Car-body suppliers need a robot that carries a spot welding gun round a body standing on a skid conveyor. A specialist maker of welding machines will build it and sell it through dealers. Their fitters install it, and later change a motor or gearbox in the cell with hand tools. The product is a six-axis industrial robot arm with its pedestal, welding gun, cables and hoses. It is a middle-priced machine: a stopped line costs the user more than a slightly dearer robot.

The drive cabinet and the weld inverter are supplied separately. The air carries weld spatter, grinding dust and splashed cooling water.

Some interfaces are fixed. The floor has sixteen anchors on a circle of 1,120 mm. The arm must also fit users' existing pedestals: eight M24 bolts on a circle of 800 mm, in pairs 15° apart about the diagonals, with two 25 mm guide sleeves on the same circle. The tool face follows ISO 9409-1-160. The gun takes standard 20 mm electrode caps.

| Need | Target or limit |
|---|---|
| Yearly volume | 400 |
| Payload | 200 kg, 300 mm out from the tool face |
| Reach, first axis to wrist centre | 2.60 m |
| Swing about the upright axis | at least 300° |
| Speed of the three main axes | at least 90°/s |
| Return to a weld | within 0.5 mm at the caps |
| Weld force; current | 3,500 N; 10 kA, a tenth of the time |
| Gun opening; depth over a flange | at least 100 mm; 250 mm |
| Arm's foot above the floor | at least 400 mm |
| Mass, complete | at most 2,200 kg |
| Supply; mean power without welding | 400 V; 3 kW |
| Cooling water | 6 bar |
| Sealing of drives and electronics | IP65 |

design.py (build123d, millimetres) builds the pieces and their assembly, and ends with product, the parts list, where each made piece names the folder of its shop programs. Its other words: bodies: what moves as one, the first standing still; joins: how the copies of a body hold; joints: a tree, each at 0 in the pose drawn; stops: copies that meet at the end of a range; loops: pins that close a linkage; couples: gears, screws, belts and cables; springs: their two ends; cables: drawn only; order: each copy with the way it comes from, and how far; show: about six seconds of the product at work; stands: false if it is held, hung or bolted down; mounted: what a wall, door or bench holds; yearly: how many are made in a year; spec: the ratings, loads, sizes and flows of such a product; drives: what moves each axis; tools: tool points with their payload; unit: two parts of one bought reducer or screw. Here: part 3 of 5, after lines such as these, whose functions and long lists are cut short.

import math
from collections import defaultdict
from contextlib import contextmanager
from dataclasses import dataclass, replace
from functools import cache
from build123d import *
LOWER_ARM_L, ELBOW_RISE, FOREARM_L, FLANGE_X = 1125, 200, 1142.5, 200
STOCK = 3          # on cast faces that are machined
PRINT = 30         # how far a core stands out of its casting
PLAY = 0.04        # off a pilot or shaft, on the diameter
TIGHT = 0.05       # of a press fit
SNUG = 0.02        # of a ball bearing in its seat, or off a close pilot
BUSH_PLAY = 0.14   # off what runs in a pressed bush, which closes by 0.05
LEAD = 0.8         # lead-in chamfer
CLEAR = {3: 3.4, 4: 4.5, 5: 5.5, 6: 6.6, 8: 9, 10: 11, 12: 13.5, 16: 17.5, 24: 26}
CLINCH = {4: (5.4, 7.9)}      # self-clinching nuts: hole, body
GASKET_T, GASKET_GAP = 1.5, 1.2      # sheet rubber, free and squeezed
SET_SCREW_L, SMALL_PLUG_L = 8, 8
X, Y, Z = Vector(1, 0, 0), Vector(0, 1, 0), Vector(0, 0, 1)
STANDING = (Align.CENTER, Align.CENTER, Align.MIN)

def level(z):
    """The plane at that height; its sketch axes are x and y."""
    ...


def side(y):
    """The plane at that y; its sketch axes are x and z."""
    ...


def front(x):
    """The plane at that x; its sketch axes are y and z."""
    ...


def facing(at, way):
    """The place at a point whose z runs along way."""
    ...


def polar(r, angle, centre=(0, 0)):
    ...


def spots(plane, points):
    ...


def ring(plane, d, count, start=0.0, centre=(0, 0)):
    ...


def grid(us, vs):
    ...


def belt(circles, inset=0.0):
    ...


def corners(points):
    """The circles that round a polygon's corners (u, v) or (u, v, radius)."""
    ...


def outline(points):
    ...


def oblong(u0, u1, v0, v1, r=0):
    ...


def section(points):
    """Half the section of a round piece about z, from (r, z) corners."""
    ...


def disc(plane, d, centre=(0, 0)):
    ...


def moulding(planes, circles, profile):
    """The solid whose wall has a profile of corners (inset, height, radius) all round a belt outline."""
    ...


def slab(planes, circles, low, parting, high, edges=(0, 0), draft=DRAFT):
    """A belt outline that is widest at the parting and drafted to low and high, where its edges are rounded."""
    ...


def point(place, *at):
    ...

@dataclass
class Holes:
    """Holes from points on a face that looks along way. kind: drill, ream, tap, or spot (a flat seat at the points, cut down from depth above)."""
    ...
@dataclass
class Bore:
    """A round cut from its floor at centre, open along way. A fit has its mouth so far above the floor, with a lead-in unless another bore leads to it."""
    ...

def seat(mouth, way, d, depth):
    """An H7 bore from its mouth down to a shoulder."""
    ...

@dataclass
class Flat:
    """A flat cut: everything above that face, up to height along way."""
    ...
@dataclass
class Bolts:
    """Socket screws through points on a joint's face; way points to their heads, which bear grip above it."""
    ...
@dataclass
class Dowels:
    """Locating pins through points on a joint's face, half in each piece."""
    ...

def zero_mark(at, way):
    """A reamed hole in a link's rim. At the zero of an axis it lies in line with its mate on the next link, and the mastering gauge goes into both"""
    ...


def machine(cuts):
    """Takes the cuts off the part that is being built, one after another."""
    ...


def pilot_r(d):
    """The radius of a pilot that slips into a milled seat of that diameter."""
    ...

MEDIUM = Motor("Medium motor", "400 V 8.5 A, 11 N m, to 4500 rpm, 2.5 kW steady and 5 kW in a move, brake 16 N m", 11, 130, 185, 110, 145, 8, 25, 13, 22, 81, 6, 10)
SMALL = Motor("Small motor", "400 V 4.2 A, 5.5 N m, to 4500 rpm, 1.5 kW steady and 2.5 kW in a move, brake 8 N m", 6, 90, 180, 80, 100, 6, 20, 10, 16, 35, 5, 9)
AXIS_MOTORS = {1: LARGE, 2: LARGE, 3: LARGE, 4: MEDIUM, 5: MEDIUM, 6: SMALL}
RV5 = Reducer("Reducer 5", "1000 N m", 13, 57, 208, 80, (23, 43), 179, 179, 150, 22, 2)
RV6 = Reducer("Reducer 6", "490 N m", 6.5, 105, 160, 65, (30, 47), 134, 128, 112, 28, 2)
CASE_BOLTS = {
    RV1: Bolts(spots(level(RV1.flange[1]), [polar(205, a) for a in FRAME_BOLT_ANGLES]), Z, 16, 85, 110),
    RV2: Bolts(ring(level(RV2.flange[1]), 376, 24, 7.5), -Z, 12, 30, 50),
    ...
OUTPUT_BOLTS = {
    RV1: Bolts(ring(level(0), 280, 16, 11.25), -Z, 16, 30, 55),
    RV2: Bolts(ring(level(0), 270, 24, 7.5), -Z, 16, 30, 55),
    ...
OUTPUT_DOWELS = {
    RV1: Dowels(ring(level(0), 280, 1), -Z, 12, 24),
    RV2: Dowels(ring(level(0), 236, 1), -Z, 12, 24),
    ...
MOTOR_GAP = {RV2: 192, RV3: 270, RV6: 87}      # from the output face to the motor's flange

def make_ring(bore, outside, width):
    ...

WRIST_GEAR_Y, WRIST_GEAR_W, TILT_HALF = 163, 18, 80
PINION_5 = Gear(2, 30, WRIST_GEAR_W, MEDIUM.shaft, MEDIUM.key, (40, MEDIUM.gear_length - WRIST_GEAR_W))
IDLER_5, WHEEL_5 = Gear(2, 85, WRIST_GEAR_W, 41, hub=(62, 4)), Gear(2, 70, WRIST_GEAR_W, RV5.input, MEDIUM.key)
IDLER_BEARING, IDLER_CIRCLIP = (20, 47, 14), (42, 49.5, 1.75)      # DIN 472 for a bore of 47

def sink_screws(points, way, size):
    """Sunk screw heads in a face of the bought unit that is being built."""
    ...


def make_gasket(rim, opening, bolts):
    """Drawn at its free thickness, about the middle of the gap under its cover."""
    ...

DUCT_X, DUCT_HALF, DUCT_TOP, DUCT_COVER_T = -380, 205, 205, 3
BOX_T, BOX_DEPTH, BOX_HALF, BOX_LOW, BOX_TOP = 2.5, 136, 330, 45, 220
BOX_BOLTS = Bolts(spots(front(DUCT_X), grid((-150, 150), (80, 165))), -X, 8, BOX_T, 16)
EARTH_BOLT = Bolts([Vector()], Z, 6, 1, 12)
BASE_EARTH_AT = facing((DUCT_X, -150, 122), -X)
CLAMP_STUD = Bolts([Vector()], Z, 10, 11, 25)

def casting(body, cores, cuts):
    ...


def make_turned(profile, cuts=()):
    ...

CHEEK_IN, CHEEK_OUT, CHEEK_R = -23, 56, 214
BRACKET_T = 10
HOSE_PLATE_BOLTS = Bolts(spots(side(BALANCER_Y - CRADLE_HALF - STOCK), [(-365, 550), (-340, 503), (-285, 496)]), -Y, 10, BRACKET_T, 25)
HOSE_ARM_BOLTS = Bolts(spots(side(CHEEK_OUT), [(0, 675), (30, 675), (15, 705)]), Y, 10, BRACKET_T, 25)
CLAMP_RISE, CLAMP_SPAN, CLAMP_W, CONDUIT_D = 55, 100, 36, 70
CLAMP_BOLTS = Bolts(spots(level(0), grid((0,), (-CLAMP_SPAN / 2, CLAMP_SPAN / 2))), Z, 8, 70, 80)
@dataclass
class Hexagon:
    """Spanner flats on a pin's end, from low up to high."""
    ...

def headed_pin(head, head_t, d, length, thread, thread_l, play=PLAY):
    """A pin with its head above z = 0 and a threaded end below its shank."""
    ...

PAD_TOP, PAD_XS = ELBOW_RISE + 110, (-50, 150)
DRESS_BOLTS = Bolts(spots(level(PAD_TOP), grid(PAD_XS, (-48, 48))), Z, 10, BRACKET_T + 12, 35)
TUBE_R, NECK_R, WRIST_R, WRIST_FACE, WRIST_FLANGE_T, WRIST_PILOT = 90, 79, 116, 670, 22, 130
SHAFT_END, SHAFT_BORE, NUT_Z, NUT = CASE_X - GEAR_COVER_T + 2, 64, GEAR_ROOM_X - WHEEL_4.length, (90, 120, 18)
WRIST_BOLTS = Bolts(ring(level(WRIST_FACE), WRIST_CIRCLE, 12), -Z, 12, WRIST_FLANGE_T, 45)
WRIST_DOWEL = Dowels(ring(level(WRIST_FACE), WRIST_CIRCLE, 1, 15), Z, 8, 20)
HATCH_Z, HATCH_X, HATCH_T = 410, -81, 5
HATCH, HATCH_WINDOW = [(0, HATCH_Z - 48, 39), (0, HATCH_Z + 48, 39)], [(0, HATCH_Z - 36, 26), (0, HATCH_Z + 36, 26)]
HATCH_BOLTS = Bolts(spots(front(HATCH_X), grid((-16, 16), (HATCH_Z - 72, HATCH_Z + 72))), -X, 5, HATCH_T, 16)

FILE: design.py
def make_hatch_gasket():
    return make_gasket(front(HATCH_X) * belt(HATCH), front(HATCH_X) * belt(HATCH_WINDOW), HATCH_BOLTS)


def make_key(width, length, height):
    with BuildPart() as part:
        with BuildSketch():
            SlotOverall(length, width)
        extrude(amount=height)
    return part.part


def make_locknut():
    with BuildPart() as part:
        add(make_ring(*NUT))
        with PolarLocations(NUT[1] / 2, 4):
            Box(8, 10, NUT[2], align=STANDING, mode=Mode.SUBTRACT)
    return part.part


# ---------------------------------------------------------------- Wrist: origin where axes 4, 5 and 6 meet
FORK_GAP, GEAR_FACE, CABLE_FACE, GEAR_COVER_Y, CABLE_COVER_Y = 85, -125, 140, -195, 168
NECK_X = WRIST_FACE - FOREARM_L
ROOT_R = 108
FORK = [(0, 0, 122), (-295, 0, ROOT_R)]
FORK_FACE = [(0, 0, 118.5), (-295, 0, 104.5)]
IDLER_X = -WHEEL_5.r - IDLER_5.r
MOTOR_5 = facing((IDLER_X - IDLER_5.r - PINION_5.r, -104, 0), Y)
REDUCER_5 = facing((0, -TILT_HALF, 0), -Y)
IDLER_AT = facing((IDLER_X, GEAR_FACE, 0), -Y)
IDLER_SEAT = GEAR_FACE + WRIST_GEAR_Y
IDLER_BOLT = Bolts([Vector(0, 0, -10)], Z, 8, IDLER_SEAT + IDLER_BEARING[2] + 12, 80)
TILT_BEARING, TILT_BEARING_Y = (70, 100, 16), 94
FOREARM_IN_WRIST = facing((-FOREARM_L, 0, 0), X)


def cover_bolts(y, way, grip, length):
    """A row along each side of a cheek and round both ends."""
    (x0, _, r0), (x1, _, r1) = FORK_FACE
    ends = [polar(r0 - 5.8, a) for a in range(-90, 91, 30)] + [polar(r1 - 5.8, a, (x1, 0)) for a in range(90, 271, 36)]
    sides = [(x1 * k / 5, s * (r0 - 5.8 + (r1 - r0) * k / 5)) for k in range(1, 5) for s in (1, -1)]
    return Bolts(spots(side(y), ends + sides), way, 6, grip, length)


WRIST_COVER_BOLTS = cover_bolts(GEAR_FACE, -Y, 8, 20)
CABLE_COVER_BOLTS = replace(cover_bolts(CABLE_FACE, Y, 8, 20), points=[cover_bolts(CABLE_FACE, Y, 8, 20).points[k] for k in (1, 3, 5, 8, 11, 15, 16)])
# The dress pack's conduit slides through a support on the fork's side as axes 5 and 6 draw on it
SUPPORT_AT, SUPPORT_RISE, SUPPORT_SKEW, SUPPORT_FOOT = Plane((-244, 20, -104), x_dir=X, z_dir=-Z).location, 58, 22, oblong(-17, 17, -72, 72, 8)
SUPPORT_RING = Pos(0, 0, SUPPORT_RISE) * Rot(0, 0, SUPPORT_SKEW) * Rot(0, 90, 0)
SUPPORT_BOLTS = Bolts(spots(level(0), grid((0,), (-62, 62))), Z, 8, 12, 25)
WRIST_CUTS = [
    Flat(SUPPORT_AT * outline(oblong(-22, 34, -78, 78, 11)), -Z, 10), SUPPORT_BOLTS.at(SUPPORT_AT).taps(spare=1.6),
    Flat(side(GEAR_FACE) * belt(FORK, -2), -Y, STOCK), Bore((0, -TILT_HALF - RV5.flange[0], 0), -Y, RV5.d + 1, 24), seat((0, -TILT_HALF - RV5.flange[0], 0), -Y, RV5.nose, 19),
    CASE_BOLTS[RV5].at(REDUCER_5).taps(spare=1.6), WRIST_COVER_BOLTS.taps(), Holes([IDLER_AT.position], -Y, 20, 10, "ream"), IDLER_BOLT.at(IDLER_AT).taps(),
    seat((MOTOR_5.position.X, GEAR_FACE, 0), -Y, MEDIUM.pilot, 25),
    Flat(side(CABLE_FACE) * belt(FORK, -2), Y, STOCK), Bore(MOTOR_5.position, Y, 170, STOCK), seat((0, TILT_BEARING_Y + 18, 0), Y, TILT_BEARING[1] - SNUG, 18), CABLE_COVER_BOLTS.taps(),
    Bore((NECK_X, 0, 0), -X, 2 * WRIST_R + 6, STOCK), seat((NECK_X, 0, 0), -X, WRIST_PILOT, 8), WRIST_BOLTS.at(FOREARM_IN_WRIST).taps(), WRIST_DOWEL.at(FOREARM_IN_WRIST).holes(-1),
]
# The back of the tool flange meets a damper on each side of the fork's wall, just past the range of axis 5
WALL_X, WALL_HALF, WRIST_DAMPER, WRIST_DAMPER_H = -168, 64, oblong(-12, 12, -28, 28, 4), 14
WRIST_DAMPERS = [facing((WALL_X - 12, 0, s * WALL_HALF), Z * s) for s in (1, -1)]
WRIST_DAMPER_BOLTS = Bolts(spots(level(0), grid((0,), (-20, 20))), Z, 5, 4, 16)
NECK_THREADS = [Holes([p], Vector(0, p.Y, p.Z).normalized(), 6, 9, "tap") for p in ring(front(-436), 2 * WRIST_R, 6, 15)]      # spare, for the user's own equipment
# Motor 6's cables are clamped in the cable room, and lie in a slack loop from there to the trunnion
WRIST_CLAMP = Plane((-160, TILT_BEARING_Y + 18, -35), x_dir=(4, 0, -1), z_dir=Y).location
WRIST_JIG = [MEDIUM.bolts.at(MOTOR_5).taps(spare=1.6),      # blind, like every thread in the wall of an oil room
             *[WRIST_DAMPER_BOLTS.at(at).taps() for at in WRIST_DAMPERS], CLAMP_STUD.at(WRIST_CLAMP).taps(), *NECK_THREADS, zero_mark((0, 110, FORK[0][2] - 3), Z)]


@cache
def wrist_body():
    with BuildPart() as shoulders:
        with BuildSketch(front(-415)):
            Ellipse(ROOT_R - 1, ROOT_R - 2)
        with BuildSketch(front(-375)):
            Ellipse(150, ROOT_R - 2)
        with BuildSketch(front(-290)):
            Ellipse(260, ROOT_R - 2)
        loft()
        extrude(side(GEAR_FACE + 1) * outline(oblong(-500, 0, -150, 150)), CABLE_FACE - GEAR_FACE - 2, Y, mode=Mode.INTERSECT)
    with BuildPart() as part:
        add(slab(side, FORK, GEAR_FACE - STOCK, 0, CABLE_FACE + STOCK))
        revolve(outline([(NECK_X - STOCK, 0), (NECK_X - STOCK, WRIST_R), (-418, WRIST_R, 60), (-370, ROOT_R - 10), (-370, 0)]), Axis.X)
        add(shoulders.part)
    return part.part


@cache
def wrist_cores():
    motor = (MOTOR_5.position.X, 0)
    with BuildPart() as gap:
        extrude(outline(oblong(-222, 150, -FORK_GAP - 12, FORK_GAP + 12, 45)), 150, both=True)
        for s in (1, -1):      # the cheeks' rounded inner edges
            low, high = sorted((s * FORK_GAP, s * 130))
            add(slab(side, [(x, z, r + 1) for x, z, r in FORK], low, low, high, (18, 18), 0), mode=Mode.SUBTRACT)
        extrude(disc(side(0), 198, motor), 120, both=True, mode=Mode.SUBTRACT)
        extrude(front(motor[0]) * outline(oblong(-35, 35, -WALL_HALF, WALL_HALF, 6)), WALL_X - motor[0], X, mode=Mode.SUBTRACT)
    with BuildPart() as room:
        add(slab(side, [(x, z, r - 20) for x, z, r in FORK], TILT_BEARING_Y + 18, CABLE_FACE + PRINT, CABLE_FACE + PRINT, (5, 0), 0))
        extrude(disc(side(MOTOR_5.position.Y + STOCK), 174, motor), 240, Y)
        extrude(disc(side(0), MEDIUM.pilot - 2 * STOCK, motor), PRINT - GEAR_FACE, -Y)
        mouth = MEDIUM.pilot / 2 + 1      # what the seat and its face leave of this cone leads the motor in
        revolve(MOTOR_5 * section([(0, STOCK), (mouth + STOCK, STOCK), (mouth - 2 * STOCK, -2 * STOCK), (0, -2 * STOCK)]), Axis(MOTOR_5.position, Y))
        revolve(outline([(NECK_X - STOCK - PRINT, 0), (NECK_X - STOCK - PRINT, WRIST_R + 5), (NECK_X - STOCK, WRIST_R + 5), (NECK_X - STOCK, 58), (NECK_X + 20, 58), (NECK_X + 45, 78), (-365, 78), (-340, 60), (-320, 60), (-320, 0)]), Axis.X)
        revolve(outline([(0, 80), (44, 80), (44, TILT_BEARING_Y + STOCK), (47, TILT_BEARING_Y + STOCK), (47, 120), (0, 120)]), Axis.Y)
    with BuildPart() as well:
        r, step = RV5.nose / 2 - STOCK, -TILT_HALF - RV5.flange[0] - STOCK
        revolve(outline([(0, -80), (r, -80), (r, step), (RV5.d / 2 - STOCK, step), (RV5.d / 2 - STOCK, GEAR_FACE - PRINT), (0, GEAR_FACE - PRINT)]), Axis.Y)
    return [gap.part, room.part, well.part]


def make_wrist_fork():
    return casting(wrist_body(), wrist_cores(), WRIST_CUTS + WRIST_JIG)


GEAR_COVER_TAIL = [(-420, -116), (-350, -188, 70), (-280, -202), (-420, -202)]
CABLE_COVER_TAIL = [(-420, 139), (-350, 162, 120), (-250, 173), (-420, 173)]
WRIST_PLUGS = [facing((-270, GEAR_COVER_Y, z), -Y) for z in (-55, 55)]
WRIST_COVER_CUTS = [Flat(side(GEAR_FACE) * belt(FORK, -2), Y, STOCK), WRIST_COVER_BOLTS.holes_from_joint(), WRIST_COVER_BOLTS.seats(60),
                    Holes([at.position for at in WRIST_PLUGS], -Y, 16, 12, "tap", True, 1.5)]
CABLE_COVER_CUTS = [Flat(side(CABLE_FACE) * belt(FORK, -2), -Y, STOCK), CABLE_COVER_BOLTS.holes_from_joint(), CABLE_COVER_BOLTS.seats(22)]


@cache
def wrist_cover_body():
    with BuildPart() as part:
        add(moulding(side, FORK_FACE, [(0, GEAR_FACE + STOCK), (0.6, GEAR_FACE - 12, 6), (8, GEAR_FACE - 24, 6), (13, GEAR_COVER_Y, 14)]))
        extrude(outline(GEAR_COVER_TAIL), 150, both=True, mode=Mode.SUBTRACT)
    return part.part


@cache
def wrist_cover_cores():
    with BuildPart() as room:
        add(moulding(side, FORK_FACE, [(13, GEAR_FACE + STOCK), (14.6, GEAR_FACE - 10), (17, GEAR_FACE - 22), (19.5, GEAR_COVER_Y + 6, 6)]))
        extrude(Pos(4, 6) * outline(GEAR_COVER_TAIL), 150, both=True, mode=Mode.SUBTRACT)
        for at in WRIST_PLUGS:
            extrude(at * disc(level(0), 32), 12, Y, mode=Mode.SUBTRACT)
    return [room.part]


@cache
def cable_cover_body():
    rim = CABLE_FACE - STOCK
    with BuildPart() as part:
        add(slab(side, FORK_FACE, rim, rim, CABLE_COVER_Y, (0, 22), 3))
        extrude(outline(CABLE_COVER_TAIL), 150, both=True, mode=Mode.SUBTRACT)
    return part.part


@cache
def cable_cover_cores():
    rim = CABLE_FACE - STOCK
    with BuildPart() as room:
        add(slab(side, [(x, z, r - 15) for x, z, r in FORK_FACE], rim, rim, CABLE_COVER_Y - 7, (0, 14), 3))
        extrude(Pos(2, -7) * outline(CABLE_COVER_TAIL), 150, both=True, mode=Mode.SUBTRACT)
    return [room.part]


def make_wrist_gear_cover():
    return casting(wrist_cover_body(), wrist_cover_cores(), WRIST_COVER_CUTS)


def make_wrist_cable_cover():
    return casting(cable_cover_body(), cable_cover_cores(), CABLE_COVER_CUTS)


def make_wrist_gasket():
    return make_gasket(side(GEAR_FACE) * belt(FORK_FACE, -0.6), side(GEAR_FACE) * belt(FORK_FACE, 15), WRIST_COVER_BOLTS)


IDLER_PIN = [(4.5, -9.5), (9.2, -9.5), (10 - PLAY / 2, -8.5), (10 - PLAY / 2, 0), (18, 0), (18, IDLER_SEAT - 8), (13, IDLER_SEAT - 3), (13, IDLER_SEAT), (IDLER_BEARING[0] / 2, IDLER_SEAT),
             (IDLER_BEARING[0] / 2, IDLER_SEAT + 13), (9.2, IDLER_SEAT + 13.8), (4.5, IDLER_SEAT + 13.8)]
TRUNNION_5_AT = facing((0, TILT_HALF, 0), Y)
TRUNNION_5_L = TILT_BEARING_Y + TILT_BEARING[2] - TILT_HALF
TRUNNION_5_BOLTS = Bolts(ring(level(-4), 52, 6), Z, 6, TRUNNION_5_L + 10, 50)
# Screwed home, the trunnion squeezes a slit rubber insert onto motor 6's cables; under it a plastic bush covers the edge of the hole in the tilt housing
CABLE_HOLE, GROMMET_D, GROMMET_L, GROMMET_FREE = 36, 40, 20, (41, 22.5)
GROMMET_HOLES = {"power 6": (9, -5), "resolver 6": (9, 5)}      # x and z in the tilt housing
EDGE_BUSH = [(15, -22, 2), (CABLE_HOLE / 2 - 0.15, -22), (CABLE_HOLE / 2 - 0.15, -4), (GROMMET_D / 2 - 0.15, -4), (GROMMET_D / 2 - 0.15, 0), (15, 0)]
TILT_TRUNNION = [(16, GROMMET_L), (GROMMET_D / 2, GROMMET_L), (GROMMET_D / 2, LEAD - 4), (GROMMET_D / 2 + LEAD, -4), (TILT_BEARING[0] / 2 - LEAD, -4), (TILT_BEARING[0] / 2, LEAD - 4),
                 (TILT_BEARING[0] / 2, TRUNNION_5_L), (39, TRUNNION_5_L), (39, TRUNNION_5_L + 6), (16, TRUNNION_5_L + 6, 4)]


def make_edge_bush():
    return make_turned(EDGE_BUSH)


def make_trunnion_grommet():
    """At its free size: the trunnion's bore and shoulder squeeze it onto the cables."""
    holes = [Holes(spots(side(TILT_HALF), [at]), -Y, LANES[name][0], GROMMET_FREE[1]).at(TRUNNION_5_AT.inverse()) for name, at in GROMMET_HOLES.items()]
    return make_turned(oblong(0, GROMMET_FREE[0] / 2, 0, GROMMET_FREE[1]), holes)

def make_idler_pin():
    return make_turned(IDLER_PIN)


def make_tilt_trunnion():
    return make_turned(TILT_TRUNNION, [TRUNNION_5_BOLTS.holes()])


# The tool flange, ISO 9409-1-160-11-M12: eleven M12 on a circle of 160, a recess of 100 H7 and a dowel hole of 12 H7
FLANGE_D, FLANGE_T, FLANGE_RECESS = 200, 30, 100
REDUCER_6 = facing((FLANGE_X - FLANGE_T, 0, 0), -X)
MOTOR_6 = REDUCER_6 * Pos(0, 0, MOTOR_GAP[RV6])
TILT_FRONT, TILT_HUB_D = FLANGE_X - FLANGE_T - RV6.flange[1], 150
TOOL_CIRCLE = ring(level(-FLANGE_T), 160, 12)
TOOL_BOLTS = Bolts(TOOL_CIRCLE[1::2], -Z, 12, 20, 35)
TOOL_DOWEL = Dowels(TOOL_CIRCLE[:1], -Z, 12, 24)
TOOL_FLANGE = [(20, 0), (RV6.output / 2, 0), (RV6.output / 2, 5), (74, 5), (FLANGE_D / 2, 10 - FLANGE_T), (FLANGE_D / 2, 1 - FLANGE_T), (FLANGE_D / 2 - 1, -FLANGE_T),
               (FLANGE_RECESS / 2 + LEAD, -FLANGE_T), (FLANGE_RECESS / 2, LEAD - FLANGE_T), (FLANGE_RECESS / 2, 8 - FLANGE_T), (47, 8 - FLANGE_T), (47, -OUTPUT_BOLTS[RV6].grip), (20, -OUTPUT_BOLTS[RV6].grip)]
TOOL_FLANGE_CUTS = [OUTPUT_BOLTS[RV6].holes(), replace(TOOL_BOLTS, points=TOOL_CIRCLE[1:]).taps(FLANGE_T + 5), replace(TOOL_DOWEL.holes(), pointed=True), replace(OUTPUT_DOWELS[RV6].holes(-1), depth=OUTPUT_BOLTS[RV6].grip, through=True),
                    zero_mark((0, -FLANGE_D / 2, 5.5 - FLANGE_T), -Y)]
# A hood covers motor 6 and its cables between the cheeks; its two skirts reach into the tilt housing's slot.
HOOD_RIM, HOOD_END, HOOD_SKIRT, HOOD_WALL, HOOD_EDGE, HOOD_HALF = -70, -162, -24, 5, 24, (65, 55)
HOOD = corners(oblong(-HOOD_HALF[0], HOOD_HALF[0], -HOOD_HALF[1], HOOD_HALF[1], 27))
HOOD_BOLTS = Bolts(ring(front(HOOD_RIM), 143, 2), -X, 6, 8, 20)
HOOD_SEATS = 1.5      # how deep the ears are spot-faced
HOOD_CUTS = [HOOD_BOLTS.seats(HOOD_SEATS), HOOD_BOLTS.holes_from_joint()]
TILT_CUTS = [
    Bore((TILT_FRONT, 0, 0), X, RV6.d + 10, STOCK), seat((TILT_FRONT, 0, 0), X, RV6.spigot, 21), seat((TILT_FRONT - 21, 0, 0), X, SMALL.pilot, 23), CASE_BOLTS[RV6].at(REDUCER_6).taps(),
    Bore(MOTOR_6.position, -X, 118, STOCK),
    Bore((0, -TILT_HALF, 0), -Y, TILT_HUB_D + 8, STOCK), OUTPUT_BOLTS[RV5].at(REDUCER_5).taps(), OUTPUT_DOWELS[RV5].at(REDUCER_5).holes(-1),
    Bore((0, TILT_HALF, 0), Y, TILT_HUB_D + 8, STOCK), seat((0, TILT_HALF, 0), Y, TILT_BEARING[0], 4), TRUNNION_5_BOLTS.at(TRUNNION_5_AT).taps(24), Bore((0, TILT_HALF - 26, 0), Y, CABLE_HOLE, 26),
    *[Bore(p, -X, 46, STOCK) for p in HOOD_BOLTS.points], HOOD_BOLTS.taps(),
]
TILT_PLUGS = [facing((95, 0, s * 77), Z * s) for s in (1, -1)]      # to fill and drain reducer 6
TILT_JIG = [SMALL.bolts.at(MOTOR_6).taps(), *[cut.at(at) for at in TILT_PLUGS for cut in (Holes([Z * 4], Z, 10, SMALL_PLUG_L + 6, "tap", fine=1), Holes([Z * 4], Z, 6, 45, through=True))],
            zero_mark((0, 66, TILT_HUB_D / 2 - 2), Z), zero_mark((TILT_FRONT - 9, 0, RV6.d / 2 + 1), Z)]


@cache
def tilt_body():
    with BuildPart() as part:
        r = TILT_HUB_D / 2
        revolve(outline([(0, -TILT_HALF - STOCK), (r - 3, -TILT_HALF - STOCK), (r, 0), (r - 3, TILT_HALF + STOCK), (0, TILT_HALF + STOCK)]), Axis.Y)
        revolve(outline([(5, 0), (5, 69), (75, 72, 20), (95, RV6.d / 2 + 1, 10), (TILT_FRONT + STOCK, RV6.d / 2 + 1), (TILT_FRONT + STOCK, 0)]), Axis.X)
    return part.part


@cache
def tilt_cores():
    pad, face = MOTOR_6.position.X - STOCK, TILT_FRONT + STOCK
    with BuildPart() as room:
        revolve(outline([(-110, 0), (-110, 60), (pad, 60), (pad, SMALL.pilot / 2 - STOCK), (face - 21, SMALL.pilot / 2 - STOCK), (face - 21, RV6.spigot / 2 - STOCK), (face, RV6.spigot / 2 - STOCK),
                         (face, 86), (face + PRINT, 86), (face + PRINT, 0)]), Axis.X)
        extrude(outline(oblong(-110, -20, -52, 52, 12)), 90, both=True)
    return [room.part]


def make_tilt_housing():
    return casting(tilt_body(), tilt_cores(), TILT_CUTS + TILT_JIG)


@cache
def hood_body():
    half = HOOD_HALF[1]
    with BuildPart() as part:
        add(slab(front, HOOD, HOOD_END, HOOD_RIM, HOOD_RIM, (HOOD_EDGE, 0)))
        add(slab(front, [(p.Y, p.Z, 8.5) for p in HOOD_BOLTS.points], HOOD_RIM - HOOD_BOLTS.grip - HOOD_SEATS, HOOD_RIM, HOOD_RIM, draft=3))
        for s in (1, -1):
            add(slab(front, corners(oblong(-48, 48, s * (half - HOOD_WALL), s * (half + 2), 2)), HOOD_RIM, HOOD_RIM, HOOD_SKIRT))
            loft([front(x) * outline(oblong(-v, v, s * 30, s * (half + rise), 2)) for x, v, rise in ((HOOD_RIM, 48, 2), (HOOD_END + 30, 42, -4))])
            for end, rise in ((HOOD_END + 28, -1), (HOOD_SKIRT, 5)):      # a rib along each side
                loft([front(x) * outline(oblong(12 + inset, 40 - inset, s * (half - 3), s * (half + h), 0.9)) for x, inset, h in ((HOOD_RIM, 0, 7), (end, 3, rise))])
    return part.part


@cache
def hood_cores():
    return [slab(front, [(y, z, r - HOOD_WALL) for y, z, r in HOOD], HOOD_END + HOOD_WALL, HOOD_RIM, HOOD_RIM, (HOOD_EDGE - HOOD_WALL, 0))]


def make_motor_hood():
    return casting(hood_body(), hood_cores(), HOOD_CUTS)


def make_tool_flange():
    return make_turned(TOOL_FLANGE, TOOL_FLANGE_CUTS)


# ---------------------------------------------------------------- Connection box and boards
# The tray's corners and its frame are welded tight, and it is bedded on the duct with sealant. The panel is screwed to the frame all round, on a gasket.
BEND_R, CORNER_GAP, BOX_FRAME_T, BOX_FRAME_W = BOX_T, 0.2, 5, 18
BOX_MID, BOX_H = (BOX_LOW + BOX_TOP) / 2, BOX_TOP - BOX_LOW
BOX_AT = facing((DUCT_X, 0, BOX_MID), -X)      # tray and panel are drawn from their outer faces, with +z into the box
PANEL_AT = facing((DUCT_X - BOX_DEPTH - BOX_FRAME_T - GASKET_GAP - BOX_T, 0, BOX_MID), X)
BOX_MOUTH = level(BOX_DEPTH + BOX_FRAME_T)
BOX_RIM, BOX_OPENING = (oblong(inset - BOX_HALF, BOX_HALF - inset, inset - BOX_H / 2, BOX_H / 2 - inset, 3) for inset in (0, BOX_FRAME_W))
PANEL_TOP, HOOD_L = BOX_H / 2 + 10, 26      # the panel's upper edge is bent out over the plugs
PANEL_U, PANEL_V = BOX_HALF - BOX_FRAME_W / 2, (BOX_H - BOX_FRAME_W) / 2
PANEL_BOLTS = Bolts(spots(BOX_MOUTH, grid([PANEL_U * k / 3 for k in range(-3, 4)], (-PANEL_V, PANEL_V)) + grid((-PANEL_U, PANEL_U), (0,))), Z, 5, BOX_T, 10)
# Each line's diameter, and its radius and angle in the bundle that runs from the box up through axis 1
LANES = {**{f"power {k}": (m.cable, 30, 30 * k) for k, m in AXIS_MOTORS.items()}, **{f"resolver {k}": (7, 13, 45 * k) for k in AXIS_MOTORS}, "lamp": (5, 13, 0),
         **{f"weld {k}": (12, 30, 180 + 30 * k) for k in (1, 2, 3)}, "water in": (16, 30, 299), "water out": (16, 30, 331), "gun power": (11, 30, 0), "gun resolver": (7, 13, 315)}
BATTERY_AT, BATTERY_H, SOCKET_BACK = Pos(248, 0, BOX_T), 38, 14
STUD_D, STUD_L, LUG_T, LUG_BARREL = 6, 12, EARTH_BOLT.grip, (11, 0, 12)
BATTERY_STUDS = Bolts(ring(level(0), 100, 2), Z, STUD_D, 2, STUD_L)
BOX_EARTH_AT, PANEL_EARTH_AT = Pos(-230, 45, BOX_T), Pos(-180, -40, BOX_T)      # tray and panel each have an earth stud of their own, left bare
PANEL_VENT = Holes([Vector(-292, -22)], -Z, 16.5, BOX_T, through=True)      # for the breather of the sealed box
WINDOW_D, WINDOW_Z, GROMMET_LIP = 90, 114, 3
WINDOW = (0, BOX_MID - WINDOW_Z)
SOCKETS = {"Power socket": (130, Pos(-110, 42)), "Signal socket": (70, Pos(40, 42)), "Weld socket": (70, Pos(-265, 42))}      # Han 24 B and 6 B bulkhead cut-outs
BOARD_T, STANDOFF_D, STANDOFF_L = 1.6, 4.2, 12
BOARDS = {"Measurement board": (160, 110), "Brake release board": (220, 50)}
BOARD_AT = {"Measurement board": Pos(215, 0, STANDOFF_L), "Brake release board": Pos(-40, -40, STANDOFF_L + BOARD_T) * Rot(180, 0, 0)}
BOARD_PLUGS = {"Measurement board": {**{f"resolver {k + 1}": (-62 + 26 * (k // 3), 26 - 26 * (k % 3)) for k in range(6)}, "supply and data": (40, 40), "battery": (62, -20)},
               "Brake release board": {"supply": (72, 14), "brakes": (-25, 17)}}
BUTTONS = [(-88 + 22 * k, -5) for k in (*range(7), 8)]      # axes 1 to 6, the gun and, set apart, the one that must be held with them
BUTTON_D, BUTTON_PITCH = 12, 1


def board_holes(name):
    length, width = BOARDS[name]
    return grid((5 - length / 2, 0, length / 2 - 5), (5 - width / 2, width / 2 - 5))


def standoffs(name):
    return [Pos(p.X, p.Y) for p in (point(BOARD_AT[name], *h) for h in board_holes(name))]


def socket_bolts(span):
    return Bolts(spots(level(0), grid((-span / 2, span / 2), (-16, 16))), -Z, 4, 5, 10)


def socket_cutout(span):
    return oblong(9 - span / 2, span / 2 - 9, -17.5, 17.5, 2)


def channel(half, height):
    """The section of a sheet bent up on both sides."""
    inner, r = half - BOX_T, BEND_R
    return outline([(-half, height), (-half, 0, r + BOX_T), (half, 0, r + BOX_T), (half, height), (inner, height), (inner, BOX_T, r), (-inner, BOX_T, r), (-inner, height)])


def clinch_holes(bolts):
    return Holes(bolts.points, bolts.way, CLINCH[bolts.size][0], BOX_T, through=True)


BOX_STUDS = [*BATTERY_STUDS.at(BATTERY_AT).points, BOX_EARTH_AT.position]
BOX_HOLES = [BOX_BOLTS.at(BOX_AT.inverse()).holes(), Holes([(BOX_AT.inverse() * BASE_EARTH_AT).position], -Z, 32, BOX_T, through=True)]
BOX_JIG = [Holes(BOX_STUDS, Z, STUD_D, BOX_T, through=True)]
BUTTON_HOLES = Holes(spots(level(0), [tuple(point(BOARD_AT["Brake release board"], *b))[:2] for b in BUTTONS]), -Z, BUTTON_D + 0.3, BOX_T, through=True)
PANEL_NUTS = [socket_bolts(span).at(at) for span, at in SOCKETS.values()]
PANEL_JIG = [Holes([at.position for name in BOARDS for at in standoffs(name)], -Z, STANDOFF_D, BOX_T, through=True), *map(clinch_holes, PANEL_NUTS),
             Holes([PANEL_EARTH_AT.position], Z, STUD_D, BOX_T, through=True)]


def make_connection_box():
    with BuildPart() as part:
        for planes, half, across in ((side, BOX_HALF, BOX_H / 2), (front, BOX_H / 2, BOX_HALF)):
            extrude(planes(0) * channel(half, BOX_DEPTH), across - BOX_T - BEND_R, both=True)
            for s in (1, -1):      # above the bends the walls reach out to meet corner to corner
                extrude(planes(0) * outline(oblong(s * (half - BOX_T), s * half, BOX_T + BEND_R + 1, BOX_DEPTH)), across - BOX_T - CORNER_GAP, both=True)
        extrude(disc(level(0), WINDOW_D, WINDOW), BOX_T, Z, mode=Mode.SUBTRACT)
        machine(BOX_HOLES + BOX_JIG)
    return part.part


def make_box_frame():
    with BuildPart() as part:
        extrude(BOX_MOUTH * outline(BOX_RIM), BOX_FRAME_T, -Z)
        extrude(BOX_MOUTH * outline(BOX_OPENING), BOX_FRAME_T, -Z, mode=Mode.SUBTRACT)
        machine([PANEL_BOLTS.taps(BOX_FRAME_T)])
    return part.part


def make_panel_gasket():
    return make_gasket(BOX_MOUTH * outline(BOX_RIM), BOX_MOUTH * outline(BOX_OPENING), PANEL_BOLTS)


def make_connector_panel():
    low, under, tip = -BOX_H / 2, PANEL_TOP - BOX_T, BOX_T - HOOD_L
    with BuildPart() as part:
        extrude(front(0) * outline([(low, 0), (under, 0, BEND_R), (under, tip), (PANEL_TOP, tip), (PANEL_TOP, BOX_T, BEND_R + BOX_T), (low, BOX_T)]), BOX_HALF, both=True)
        for span, at in SOCKETS.values():
            extrude(at * outline(socket_cutout(span)), BOX_T, Z, mode=Mode.SUBTRACT)
        machine([BUTTON_HOLES, PANEL_VENT, PANEL_BOLTS.at(PANEL_AT.inverse() * BOX_AT * Pos(0, 0, GASKET_GAP)).holes(), *PANEL_JIG])
    return part.part


def make_release_button():
    """Its plunger lies below the rim of its bezel."""
    return make_turned([(0, -4), (5, -4), (5, -6), (8, -6), (9, -4), (9, 0), (BUTTON_D / 2, 0), (BUTTON_D / 2, STANDOFF_L - 1), (0, STANDOFF_L - 1)])


def make_socket(name):
    span = SOCKETS[name][0]
    with BuildPart() as part:
        extrude(outline(oblong(-span / 2 - 5, span / 2 + 5, -21.5, 21.5, 4)), 5, -Z)
        extrude(outline(oblong(5 - span / 2, span / 2 - 5, -21.5, 21.5, 4)), 29, -Z)
        extrude(level(-29) * outline(socket_cutout(span)), 16, Z, mode=Mode.SUBTRACT)
        extrude(belt(corners(socket_cutout(span)), 0.5), SOCKET_BACK, Z)
        for s in (1, -1):      # the locking levers, open
            grip = (s * (span / 2 + 10), -48)
            for v in (-22, 22):
                extrude(side(v) * belt([(s * (span / 2 - 18), -16, 7), (*grip, 6)]), 1.5, both=True)
            extrude(disc(side(0), 10, grip), 22, both=True)
        machine([socket_bolts(span).holes()])
    return part.part


def make_board(name):
    with BuildPart() as part:
        Box(*BOARDS[name], BOARD_T, align=STANDING)
        with Locations(*board_holes(name)):
            Hole(1.6)
    return part.part


def make_battery():
    with BuildPart() as part:
        extrude(outline(oblong(-58, 58, -12, 12, 6)), BATTERY_STUDS.grip, Z)
        extrude(outline(oblong(-40, 40, -35, 35, 8)), BATTERY_H, Z)
        machine([BATTERY_STUDS.holes()])
    return part.part


def make_window_grommet():
    """A split rubber plate that seals round each cable."""
    r = WINDOW_D / 2
    with BuildPart() as part:
        with Locations(WINDOW):
            add(make_turned([(0, -4), (r + GROMMET_LIP, -4), (r + GROMMET_LIP, 0), (r, 0), (r, BOX_T), (r + GROMMET_LIP / 2, BOX_T), (r, BOX_T + 4), (0, BOX_T + 4)]))
        for name, (d, radius, angle) in LANES.items():
            if not name.startswith("water"):
                with Locations(polar(radius, 270 - angle, WINDOW)):
                    Hole(d / 2)
    return part.part


def make_earth_lug():
    with BuildPart() as part:
        extrude(belt([(0, 0, 6), (*LUG_BARREL[:2], 3)]), LUG_T, Z)
        extrude(disc(level(0), 5.5, LUG_BARREL[:2]), LUG_BARREL[2], Z)
        machine([EARTH_BOLT.holes()])
    return part.part


# ---------------------------------------------------------------- Dress pack
CLAMP_HALF, CLAMP_RING, CLAMP_BORE = 59, 41, CONDUIT_D - 1      # shut, a clamp squeezes the conduit
HOSE_PLATE_Y = HOSE_PLATE_BOLTS.points[0].Y
HOSE_PLATE = [(-392, 574, 10), (-345, 574, 10), (-300, 535, 20), (-12, 535, 10), (-12, 570, 6), (36, 570, 6), (36, 450, 6), (-12, 450, 6), (-12, 478, 10), (-358, 478, 10), (-392, 525, 10)]
HOSE_ARM = [(-32, 658, 10), (60, 658, 10), (60, 800, 30), (-30, 893, 30), (-376, 893, 10), (-376, 964, 6), (-424, 964, 6), (-424, 915, 10), (-535, 915, 10), (-535, 846, 10), (-70, 846, 30), (-32, 800, 30)]
DRESS_PLATE = [(-85, -68, 10), (210, -68, 30), (300, -150, 10), (372, -150, 10), (372, -30, 10), (230, 68, 30), (-85, 68, 10)]
CRADLE_CLAMP, LOOP_CLAMP = facing((12, HOSE_PLATE_Y - BRACKET_T, 510), -Y), facing((-400, CHEEK_OUT, 905), -Y)
ELBOW_CLAMP = Pos(350, -90, PAD_TOP + BRACKET_T)
PROTECTORS = [facing(at, Vector(way).normalized()) for at, way in (((-85, -106, 478), (1, 0.1, 0)), ((485, 58, 482), (1, 0.25, -0.55)), ((595, 105, 412), (1, 0.55, -0.62)))]
RETRACT_Y, RETRACT_Z, RETRACT_FRONT = 45, ELBOW_RISE + 312, 395
CLAMP_WINDOWS = Holes(spots(front(CLAMP_W / 2), grid((-33, 33), (15,))), X, 12, CLAMP_W, through=True)
CLAMP_CAP_CUTS = [CLAMP_BOLTS.holes(), Holes([Z * (CLAMP_RISE + CLAMP_RING)], Z, 9, 8, through=True)]
# Where each line lies in the dress pack: radius, and angle from the top of the hose arm's clamp
DRESS_LANES = {**{name: (18, 60 * k) for k, name in enumerate(("water in", "gun power", "weld 1", "weld 2", "weld 3", "water out"))}, "gun resolver": (0, 0)}
TIE_W, TIE_T = 9, 1.5


def make_clamp_base():
    with BuildPart() as part:
        extrude(front(0) * outline(oblong(-CLAMP_HALF, CLAMP_HALF, 0, CLAMP_RISE, 3)), CLAMP_W / 2, both=True)
        extrude(disc(front(0), CLAMP_BORE, (0, CLAMP_RISE)), CLAMP_W, both=True, mode=Mode.SUBTRACT)
        machine([CLAMP_BOLTS.holes(), CLAMP_WINDOWS])
    return part.part


def make_clamp_insert():
    """Where there is no conduit, the clamp squeezes this round the lines."""
    r, half = CONDUIT_D / 2, CLAMP_W / 2
    with BuildPart() as part:
        revolve(section([(0, -half - 4), (r + 3, -half - 4), (r + 3, -half), (r, -half), (r, half), (r + 3, half), (r + 3, half + 4), (0, half + 4)]), Axis.Z)
        for name, place in DRESS_LANES.items():
            with Locations(polar(*place)):
                Hole(LANES[name][0] / 2)
    return part.part


def make_cable_tie():
    lines = [(*polar(*place), LANES[name][0] / 2) for name, place in DRESS_LANES.items() if place[0]]
    top = lines[0][0] + lines[0][2]
    with BuildPart() as part:
        extrude(belt(lines, -TIE_T), TIE_W / 2, both=True)
        extrude(outline(oblong(top - 2, top + 7, -5, 5, 1)), TIE_W / 2 + 1.5, both=True)
        extrude(belt(lines), TIE_W, both=True, mode=Mode.SUBTRACT)
    return part.part


def make_clamp_cap():
    with BuildPart() as part:
        with BuildSketch(front(0)) as strap:
            with Locations((0, CLAMP_RISE)):
                Circle(CLAMP_RING)
                Rectangle(2 * CLAMP_HALF, 2 * (CLAMP_BOLTS.grip - CLAMP_RISE))
                fillet([v for v in strap.vertices() if abs(v.Y - CLAMP_BOLTS.grip) < 0.01 and abs(v.X) < CLAMP_RING], 6.5)
                Circle(CLAMP_BORE / 2, mode=Mode.SUBTRACT)
                Rectangle(4 * CLAMP_HALF, CLAMP_RISE, align=(Align.CENTER, Align.MAX), mode=Mode.SUBTRACT)
        extrude(amount=CLAMP_W / 2, both=True)
        machine(CLAMP_CAP_CUTS)
    return part.part


def make_plate(plane, points, thickness, cuts):
    with BuildPart() as part:
        extrude(plane * outline(points), thickness, plane.z_dir)
        machine(cuts)
    return part.part


HOSE_PLATE_CUTS = [HOSE_PLATE_BOLTS.holes(), CLAMP_BOLTS.at(CRADLE_CLAMP).taps(BRACKET_T)]
HOSE_ARM_CUTS = [HOSE_ARM_BOLTS.holes(), CLAMP_BOLTS.at(LOOP_CLAMP).taps(BRACKET_T)]
DRESS_PLATE_CUTS = [DRESS_BOLTS.holes(), CLAMP_BOLTS.at(ELBOW_CLAMP).taps(BRACKET_T)]


def make_hose_plate():
    return make_plate(side(HOSE_PLATE_Y), HOSE_PLATE, BRACKET_T, HOSE_PLATE_CUTS)


def make_hose_arm():
    return make_plate(side(CHEEK_OUT + BRACKET_T), HOSE_ARM, BRACKET_T, HOSE_ARM_CUTS)


def make_dress_plate():
    return make_plate(level(PAD_TOP), DRESS_PLATE, BRACKET_T, DRESS_PLATE_CUTS)


def make_retract_unit():
    foot, z = PAD_TOP + BRACKET_T, RETRACT_Z
    with BuildPart() as part:
        extrude(level(foot) * outline(oblong(-80, 190, -64, 64, 10)), 12, Z)
        add(slab(side, corners([(-135, foot + 6, 8), (290, foot + 6, 8), (290, foot + 70, 8), (200, z - 50, 8), (-190, z - 50, 8)]), -26, RETRACT_Y, 100, (4, 4)))
        add(slab(side, corners([(-570, z - 30, 14), (-480, z - 62, 30), (320, z - 62, 14), (320, z + 58, 14), (-480, z + 62, 40), (-570, z + 30, 14)]), -22, RETRACT_Y - 5, 112, (10, 10)))
        for x in (-60, 250):      # the straps that hold the lid
            add(slab(front, corners(oblong(-29, 119, z - 66, z + 72, 14)), x - 35, x, x + 35, (3, 3)))
        with Locations(facing((320, RETRACT_Y, z), X)):
            add(make_turned([(0, -5), (50, -5), (50, 22), (62, 26, 6), (62, 56, 6), (46, 62), (46, RETRACT_FRONT - 320), (0, RETRACT_FRONT - 320)]))
        extrude(disc(front(RETRACT_FRONT), CONDUIT_D + 8, (RETRACT_Y, z)), 30, -X, mode=Mode.SUBTRACT)
        extrude(side(-19) * outline(oblong(-570, 320, z + 36, z + 38)), 12, -Y, mode=Mode.SUBTRACT)      # the lid's seam
        sink_screws([*spots(side(-22), grid((-505, -300, 128, 302), (z + 5,))), *spots(side(-29), grid((-60, 250), (z,))), *spots(side(-26), grid((-55, 130), (foot + 60,)))], -Y, 8)
        machine([DRESS_BOLTS.seats(300), DRESS_BOLTS.holes()])
    return part.part


def make_conduit_support():
    """A split ring with trumpet mouths, on a foot."""
    r = CONDUIT_D / 2 + 2
    with BuildPart() as part:
        extrude(outline(SUPPORT_FOOT), SUPPORT_BOLTS.grip, Z)
        loft([level(z) * outline(oblong(-12, 12, -half, half, 8)) for z, half in ((SUPPORT_BOLTS.grip, 44), (SUPPORT_RISE - r - 3, 18))])
        with Locations(SUPPORT_RING):
            add(make_turned([(r - 1, 0, 40), (r + 6, -26, 3), (r + 12, -26, 2), (r + 12, 26, 2), (r + 6, 26, 3)]))
        machine([SUPPORT_BOLTS.holes()])
    return part.part


def make_conduit_protector():
    return make_turned([(CONDUIT_D / 2, 0), (CONDUIT_D / 2 + 2, -22), (49, -22, 10), (49, 22, 10), (CONDUIT_D / 2 + 2, 22)])


def make_ball_sleeve():
    return make_turned([(CONDUIT_D / 2, 0), (45, 0), (52, 22, 20), (52, 62, 20), (42, 88), (CONDUIT_D / 2, 88)])


# ---------------------------------------------------------------- X gun: origin on the tool flange, x out of it, the arms toward -z
GUN_MID, GUN_HALF, GUN_PLATE_T, GUN_ARM_T = 190, 60, 16, 50
GUN_REAR = GUN_MID - GUN_HALF - GUN_PLATE_T
GUN_PIVOT, GUN_PIVOT_D, GUN_OPEN = (175, -290), 30, 15
ACTUATOR_PIVOT, ACTUATOR_PIN_D, ROD_END = (-50, 226), 20, (211, 478)      # the rod's end is given on the closed lever
FIXED_Y, MOVING_Y, TIP_Y, TIP_Z, HOLDER_END, ARM_TOP = -25, 255, 80, -762, -478, -350
COPPER_D, WATER_BORE, CAP_L, CAP_IN = 40, 12, 18, 9
# Water enters an arm by its upper port, runs down the water tube to the cap, and comes back round the tube to the lower port
WATER_TUBE, WATER_HEAD_D, WATER_HEAD_L, ARM_PLUG_L = (5, 6), 14.5, 31, 10
ARM_PORTS = Holes(spots(front(COPPER_D / 2), grid((0,), (-20, -46))), X, 10, 17, "tap", True, 1)
WATER_HEAD, ARM_PLUG_THREAD = Holes([Vector()], Z, WATER_HEAD_D, WATER_HEAD_L, pointed=True), Holes([Vector()], Z, 16, ARM_PLUG_L + 2.5, "tap", fine=1.5)
GUN_PLATE = [(-142, 172, 8), (-92, 180, 10), (-88, 262, 25), (-14, 262, 25), (-8, 182, 20), (56, 131, 20), (143, 118, 12), (160, -23, 16), (306, -32, 12), (314, 12, 12), (356, 12, 16), (356, -88, 16),
             (124, -75, 16), (58, -195, 30), (108, -256, 20), (218, -246, 35), (218, -332, 35), (135, -332, 30), (-14, -252, 30), (-116, -228, 12)]
TOOL_IN_GUN = Pos(-FLANGE_X, 0, 0) * REDUCER_6
BRACKET_HALF, BRACKET_POCKET, BRACKET_PILOT = 100, 184, 6
BRACKET_PLAN = oblong(-BRACKET_HALF, BRACKET_HALF, -BRACKET_HALF, BRACKET_HALF, 16)
WASHER_10 = (10.5, 20, 2)
BRACKET_BOLTS = Bolts(spots(front(GUN_REAR), grid((-87, 87), (-70, 70))), -X, 10, GUN_REAR + WASHER_10[2], 130)      # the gun comes off whole by these
BRACKET_DOWELS = Dowels(spots(front(GUN_REAR), [(68, 86), (-68, -86)]), X, 12, 24)      # and goes back to the same place by these
TRANSFORMER_HOLES = {1: grid((-105, 0), (45, 140)), -1: [(-113, -30), (-113, 140), (0, 140)]}
HOLDER_HOLES, POST_HOLES = grid((-92, -20), (-210, -140)), grid((337,), (-66, -10))
PLATE_THREADS = [(25, -205), (30, -252), (62, -268)]      # for hose clips
HOLDER_DOWELS = Dowels(spots(front(0), grid((-92, -20), (-175,))), X, 16, 150)      # they carry the weld force's moment into both plates
# Packings, bushes round the dowels and sleeves round the screws insulate the holder from the plates
DOWEL_BUSH, INSULATOR_D, INSULATOR_FLANGE = (HOLDER_DOWELS.d, 24, GUN_PLATE_T), 14, (22, 3)
GUN_BUSH = (ACTUATOR_PIN_D, 25, GUN_PLATE_T)      # for the cylinder's trunnions and the rod pin; the mandrel that presses it in sizes it
PIVOT_HEAD_D, PIVOT_HEAD_T = 66, 6
PIVOT_AT_PLATE = facing((GUN_MID + GUN_HALF + GUN_PLATE_T, *GUN_PIVOT), X)
PIVOT_BOLTS = Bolts(ring(level(0), 50, 4, 45), Z, 5, PIVOT_HEAD_T, 16)
TRANSFORMER_BOX = oblong(-195, 40, -55, 162, 6)
TRANSFORMER_PORTS = Holes(spots(side(TRANSFORMER_BOX[1][0]), grid((-35,), (60, -20))), Y, 10, 10, "tap", fine=1)
TRANSFORMER_SOCKET = [(12, 68, 3), (38, 68, 3), (54, 110, 3), (54, 150, 3), (12, 150, 3)]      # keyed, for weld cores, earth and thermal switch
TERMINALS = [Pos(0, -180, -61), Pos(0, 35, -61) * Rot(0, 0, 180)]
CONDUCTOR_W, CONDUCTOR_T, CONDUCTOR_R, CONDUCTOR_FOOT, CONDUCTOR_LEG = 44, 15, 15, 65, 124
CONDUCTOR = [(0, 0, CONDUCTOR_R + CONDUCTOR_T), (CONDUCTOR_FOOT, 0), (CONDUCTOR_FOOT, -CONDUCTOR_T), (CONDUCTOR_T, -CONDUCTOR_T, CONDUCTOR_R), (CONDUCTOR_T, -CONDUCTOR_LEG), (0, -CONDUCTOR_LEG)]
# Each screw of the weld circuit bears on a conical spring washer (DIN 6796), tightened nearly flat by 18 kN, and a thick washer (DIN 7349) that spreads this to 65 MPa.
# The faces in contact are silver-plated on the copper and nickel-plated on the aluminium, and are greased
THICK_WASHER, SPRING_WASHER, SPRING_WASHER_H, SPRING_WASHER_FREE = (8.4, 21, 4), (8.4, 18, 2), 2.1, 2.6
CONTACT_PITCH, CONTACT_DROP = 36, 94
TERMINAL_BOLTS = Bolts(spots(level(0), grid((-11, 11), (48,))), -Z, 8, CONDUCTOR_T, 35)
CONDUCTOR_BOLTS = Bolts(ring(side(CONDUCTOR_T), CONTACT_PITCH, 2, 90, (0, -CONTACT_DROP)), -Y, 8, CONDUCTOR_T, 40)
SHUNT_LUG, SHUNT_LUG_T = oblong(-22, 22, -30, 30, 4), 15
SHUNT_BOLTS = Bolts(ring(level(0), CONTACT_PITCH, 2, 90), Z, 8, SHUNT_LUG_T, 40)
FIXED_LUG_AT = TERMINALS[1] * facing((0, 0, -CONTACT_DROP), -Y)
LEVER_LUG_AT = facing((0, MOVING_Y - GUN_PIVOT[0] - 48, -140), -Y)
GUN_HOSE_PLATE = [(108, 2, 8), (146, 2, 8), (292, 170, 20), (292, 232, 8), (168, 232, 8), (108, 110, 20)]
GUN_HOSE_BOLTS = Bolts(spots(front(GUN_REAR), grid((127,), (20, 90))), -X, 10, BRACKET_T, 25)
GUN_CLAMP = Plane((GUN_REAR - BRACKET_T, 230, 210), x_dir=Z, z_dir=-X).location
GUN_HOSE_CUTS = [GUN_HOSE_BOLTS.holes(), CLAMP_BOLTS.at(GUN_CLAMP).taps(BRACKET_T)]
MANIFOLD_AT = facing((GUN_REAR, -56, -175), -X)
MANIFOLD_SIZE = (46, 90, 30)
MANIFOLD_BOLTS = Bolts(spots(level(0), grid((0,), (-36, 36))), Z, 6, MANIFOLD_SIZE[2], 45)
MANIFOLD_PORTS = [Holes(spots(front(s * MANIFOLD_SIZE[0] / 2), grid((-14, 14), (14,))), X * s, 10, 10, "tap", fine=1) for s in (1, -1)] + [Holes(spots(level(MANIFOLD_SIZE[2]), grid((0,), (-14, 14))), Z, 10, 10, "tap", fine=1)]
MANIFOLD_CUTS = [Holes(MANIFOLD_PORTS[0].points, X, 8, MANIFOLD_SIZE[0], through=True), Holes(MANIFOLD_PORTS[2].points, Z, 9, 21, pointed=True), *MANIFOLD_PORTS, MANIFOLD_BOLTS.holes()]
BRACKET_CUTS = [Bore((20, 0, 0), X, BRACKET_POCKET, GUN_REAR - 20), BRACKET_BOLTS.holes_from_joint(), TOOL_BOLTS.at(TOOL_IN_GUN).holes_from_joint(), TOOL_DOWEL.at(TOOL_IN_GUN).holes(-1), BRACKET_DOWELS.holes(),
                *[Holes([Vector(66, s * BRACKET_HALF, 25)], Y * s, 50, 26, through=True) for s in (1, -1)]]


def sprung(bolts):
    """The screws of a current joint, raised by their two washers."""
    return replace(bolts, grip=bolts.grip + THICK_WASHER[2] + SPRING_WASHER_H)


def plate_bolts(points, s):
    """Screws through the front (s = 1) or rear (s = -1) gun plate."""
    return Bolts(spots(front(GUN_MID + s * GUN_HALF), points), X * s, 10, GUN_PLATE_T, 35)


def holder_bolts(s):
    return Bolts(spots(front(GUN_MID + s * GUN_ARM_T / 2), HOLDER_HOLES), X * s, 10, PACKING_T + GUN_PLATE_T + INSULATOR_FLANGE[1] + WASHER_10[2], 80)


def holder_dowel_holes(x, depth):
    return Holes(HOLDER_DOWELS.at(Pos(x)).points, X, HOLDER_DOWELS.d, depth, "ream", True)


def gun_plate_cuts(s):
    outside = front(GUN_MID + s * (GUN_HALF + GUN_PLATE_T))
    reamed = (([GUN_PIVOT], GUN_PIVOT_D), ([ACTUATOR_PIVOT], GUN_BUSH[1]), ([(p.Y, p.Z) for p in HOLDER_DOWELS.points], DOWEL_BUSH[1]))
    cuts = [plate_bolts(TRANSFORMER_HOLES[s] + POST_HOLES, s).holes(), replace(plate_bolts(HOLDER_HOLES, s).holes(), d=INSULATOR_D),
            *[Holes(spots(outside, points), X * s, d, GUN_PLATE_T, "ream", True) for points, d in reamed]]
    if s > 0:
        return cuts + [PIVOT_BOLTS.at(PIVOT_AT_PLATE).taps(GUN_PLATE_T), Holes(spots(outside, PLATE_THREADS), X, 8, GUN_PLATE_T, "tap", True)]
    return cuts + [BRACKET_BOLTS.taps(GUN_PLATE_T), replace(BRACKET_DOWELS.holes(-1), depth=GUN_PLATE_T, through=True), MANIFOLD_BOLTS.at(MANIFOLD_AT).taps(GUN_PLATE_T), GUN_HOSE_BOLTS.taps(GUN_PLATE_T)]


def make_front_gun_plate():
    return make_plate(front(GUN_MID + GUN_HALF), GUN_PLATE, GUN_PLATE_T, gun_plate_cuts(1))


def make_rear_gun_plate():
    return make_plate(front(GUN_REAR), GUN_PLATE, GUN_PLATE_T, gun_plate_cuts(-1))


def make_gun_hose_plate():
    return make_plate(front(GUN_REAR - BRACKET_T), GUN_HOSE_PLATE, BRACKET_T, GUN_HOSE_CUTS)


def make_gun_bracket():
    with BuildPart() as part:
        extrude(front(0) * outline(BRACKET_PLAN), GUN_REAR, X)
        extrude(disc(front(0), 2 * pilot_r(FLANGE_RECESS)), BRACKET_PILOT, -X)
        machine(BRACKET_CUTS)
    return part.part


@dataclass
class ArmSocket:
    """The slit clamp that holds a copper arm; the slit opens toward s along y, and the windows for the arm's hoses toward -s along x."""
    y: float
    end: float
    s: int

    @property
    def bolts(self):
        return Bolts(spots(front(-SLIT_W / 2), grid((self.y + 33 * self.s,), (self.end + 20, self.end + 50))), X, 8, 17.5, 35)

    @property
    def top(self):
        return Pos(0, self.y, self.end + ARM_TOP - HOLDER_END) * Rot(0, 0, 90 + 90 * self.s)

    @property
    def ports(self):
        return ARM_PORTS.at(self.top)

    @property
    def saw_path(self):
        return [(self.y + 58 * self.s, self.end + z) for z in (-45, 52)]

    @property
    def face_cuts(self):
        return [self.bolts.seats(9), replace(self.bolts.holes(), through=False), self.bolts.taps(23.5), Holes(ARM_PORTS.points, X, 22, 12).at(self.top * Pos((GUN_ARM_T - COPPER_D) / 2))]

    @property
    def end_cuts(self):
        return [Holes([Vector(0, self.y, self.end)], -Z, COPPER_D, ARM_TOP - HOLDER_END, "ream", pointed=True)]

    def cutters(self):
        return [Solid.extrude(front(-SLIT_W / 2) * belt([(*p, SAW_D / 2) for p in self.saw_path]), X * SLIT_W)]


SLIT_W, SAW_D, PIVOT_BUSH_D, PIVOT_SLEEVE_D = 3, 80, 50, 40
FIXED_SOCKET, MOVING_SOCKET = ArmSocket(FIXED_Y, HOLDER_END, -1), ArmSocket(MOVING_Y - GUN_PIVOT[0], HOLDER_END - GUN_PIVOT[1], 1)
HOLDER = [(-165, -120, 4), (0, -120, 10), (0, -235, 60), (FIXED_Y + 48, -330, 60), (FIXED_Y + 48, HOLDER_END, 3), (FIXED_Y - 48, HOLDER_END, 3), (FIXED_Y - 48, -350, 80), (-112, -240, 40), (-165, -205, 12)]
LEVER = [(32, -188, 3), (128, -188, 3), (128, -45, 60), (78, 45, 60), (118, 250, 200), (262, 522, 30), (190, 522, 30), (54, 270, 200), (-72, -22, 50), (32, -85, 14)]
HOLDER_CUTS = [Holes(spots(front(GUN_ARM_T / 2), HOLDER_HOLES), X, 10, GUN_ARM_T, "tap", True), holder_dowel_holes(GUN_ARM_T / 2, GUN_ARM_T),
               *FIXED_SOCKET.face_cuts, *FIXED_SOCKET.end_cuts, sprung(CONDUCTOR_BOLTS).at(TERMINALS[0]).taps()]
LEVER_THREADS = [polar(65 * k, 62, start) for start, count in (((66, 255), 3), ((110, 276), 2)) for k in range(count)]      # for hose clips
LEVER_CUTS = [seat((GUN_ARM_T / 2, 0, 0), X, PIVOT_BUSH_D, GUN_ARM_T), Holes(spots(front(GUN_ARM_T / 2), [ROD_END]), X, GUN_BUSH[1], GUN_ARM_T, "ream", True), Holes(spots(front(GUN_ARM_T / 2), LEVER_THREADS), X, 8, 16, "tap"),
              *MOVING_SOCKET.face_cuts, *MOVING_SOCKET.end_cuts, sprung(SHUNT_BOLTS).at(LEVER_LUG_AT).taps()]
PACKING_T = GUN_HALF - GUN_ARM_T // 2
PACKING, PACKING_CUTS = oblong(-108, -4, -226, -124, 8), [Holes(spots(front(PACKING_T), HOLDER_HOLES), X, CLEAR[10], PACKING_T, through=True), holder_dowel_holes(PACKING_T, PACKING_T)]
KNEE_D, KNEE_R, TAPER_L, NOSE_D, NOSE_L = 28, 60, 120, 21, 25
ARM_DROP = ARM_TOP - TIP_Z
ARM_REACH = {"Short": TIP_Y - FIXED_Y - CAP_L, "Long": MOVING_Y - TIP_Y - CAP_L}
KNEE_Z = KNEE_R - ARM_DROP


def cap_cone(depth):
    """The radius so far inside an arm's nose: the caps' taper of 1:10."""
    return (13 - depth / 10) / 2


def arm_nose(length):
    return facing((0, ARM_REACH[length], -ARM_DROP), Y)


CAP_SEAT = [(cap_cone(depth), -depth) for depth in (0, CAP_IN + 1)]
# The pivot's nut clamps both plates on a hardened sleeve
PIVOT_SLEEVE = (GUN_PIVOT_D, PIVOT_SLEEVE_D - BUSH_PLAY, 2 * GUN_HALF)
PIVOT_END_PLAY = 0.5      # of the lever and its bushes between the plates
PIVOT_BUSH_L = PACKING_T - PIVOT_END_PLAY / 2

PIVOT_BUSH = [(PIVOT_SLEEVE_D / 2, -24), (PIVOT_BUSH_D / 2 - LEAD, -24), ((PIVOT_BUSH_D + TIGHT) / 2, -22), ((PIVOT_BUSH_D + TIGHT) / 2, 0), (32, 0), (32, PIVOT_BUSH_L),
              (PIVOT_SLEEVE_D / 2 + LEAD, PIVOT_BUSH_L), (PIVOT_SLEEVE_D / 2, PIVOT_BUSH_L - LEAD)]
PIVOT_PIN = headed_pin(PIVOT_HEAD_D, PIVOT_HEAD_T, GUN_PIVOT_D, 2 * (GUN_HALF + GUN_PLATE_T) - 5, 20, 36)
CLEVIS_HALF = 42
ROD_PIN_L, ROD_PIN_HEAD = 2 * CLEVIS_HALF - 4, Hexagon(27, 0, 8)      # its nut draws the shank's end onto a step in the clevis
POST = oblong(0, 11, -GUN_HALF, GUN_HALF)
POST_CUTS = [Holes([Vector(0, 0, s * GUN_HALF)], Z * s, 10, 22, "tap") for s in (1, -1)]


def make_fixed_holder():
    return make_plate(front(-GUN_ARM_T / 2), HOLDER, GUN_ARM_T, HOLDER_CUTS + [FIXED_SOCKET])


def make_gun_lever():
    return make_plate(front(-GUN_ARM_T / 2), LEVER, GUN_ARM_T, LEVER_CUTS + [MOVING_SOCKET])


def make_holder_packing():
    return make_plate(front(0), PACKING, PACKING_T, PACKING_CUTS)


def make_conductor():
    return make_plate(front(-CONDUCTOR_W / 2), CONDUCTOR, CONDUCTOR_W, [TERMINAL_BOLTS.holes(), CONDUCTOR_BOLTS.holes()])


def make_conical_washer():
    """As it sits under its screw."""
    (bore, outside, thickness), h = SPRING_WASHER, SPRING_WASHER_H
    return make_turned([(bore / 2, h - thickness), (outside / 2 - 1, 0), (outside / 2, 0), (outside / 2, thickness), (bore / 2 + 1, h), (bore / 2, h)])


def make_shunt_lug():
    return make_plate(level(0), SHUNT_LUG, SHUNT_LUG_T, [SHUNT_BOLTS.holes()])


def make_bent_rod(d, top, reach):
    with BuildPart() as part:
        with BuildLine(front(0)):
            FilletPolyline((0, top), (0, -ARM_DROP), (reach, -ARM_DROP), radius=KNEE_R)
        with BuildSketch(level(top)):
            Circle(d / 2)
        sweep()
    return part.part
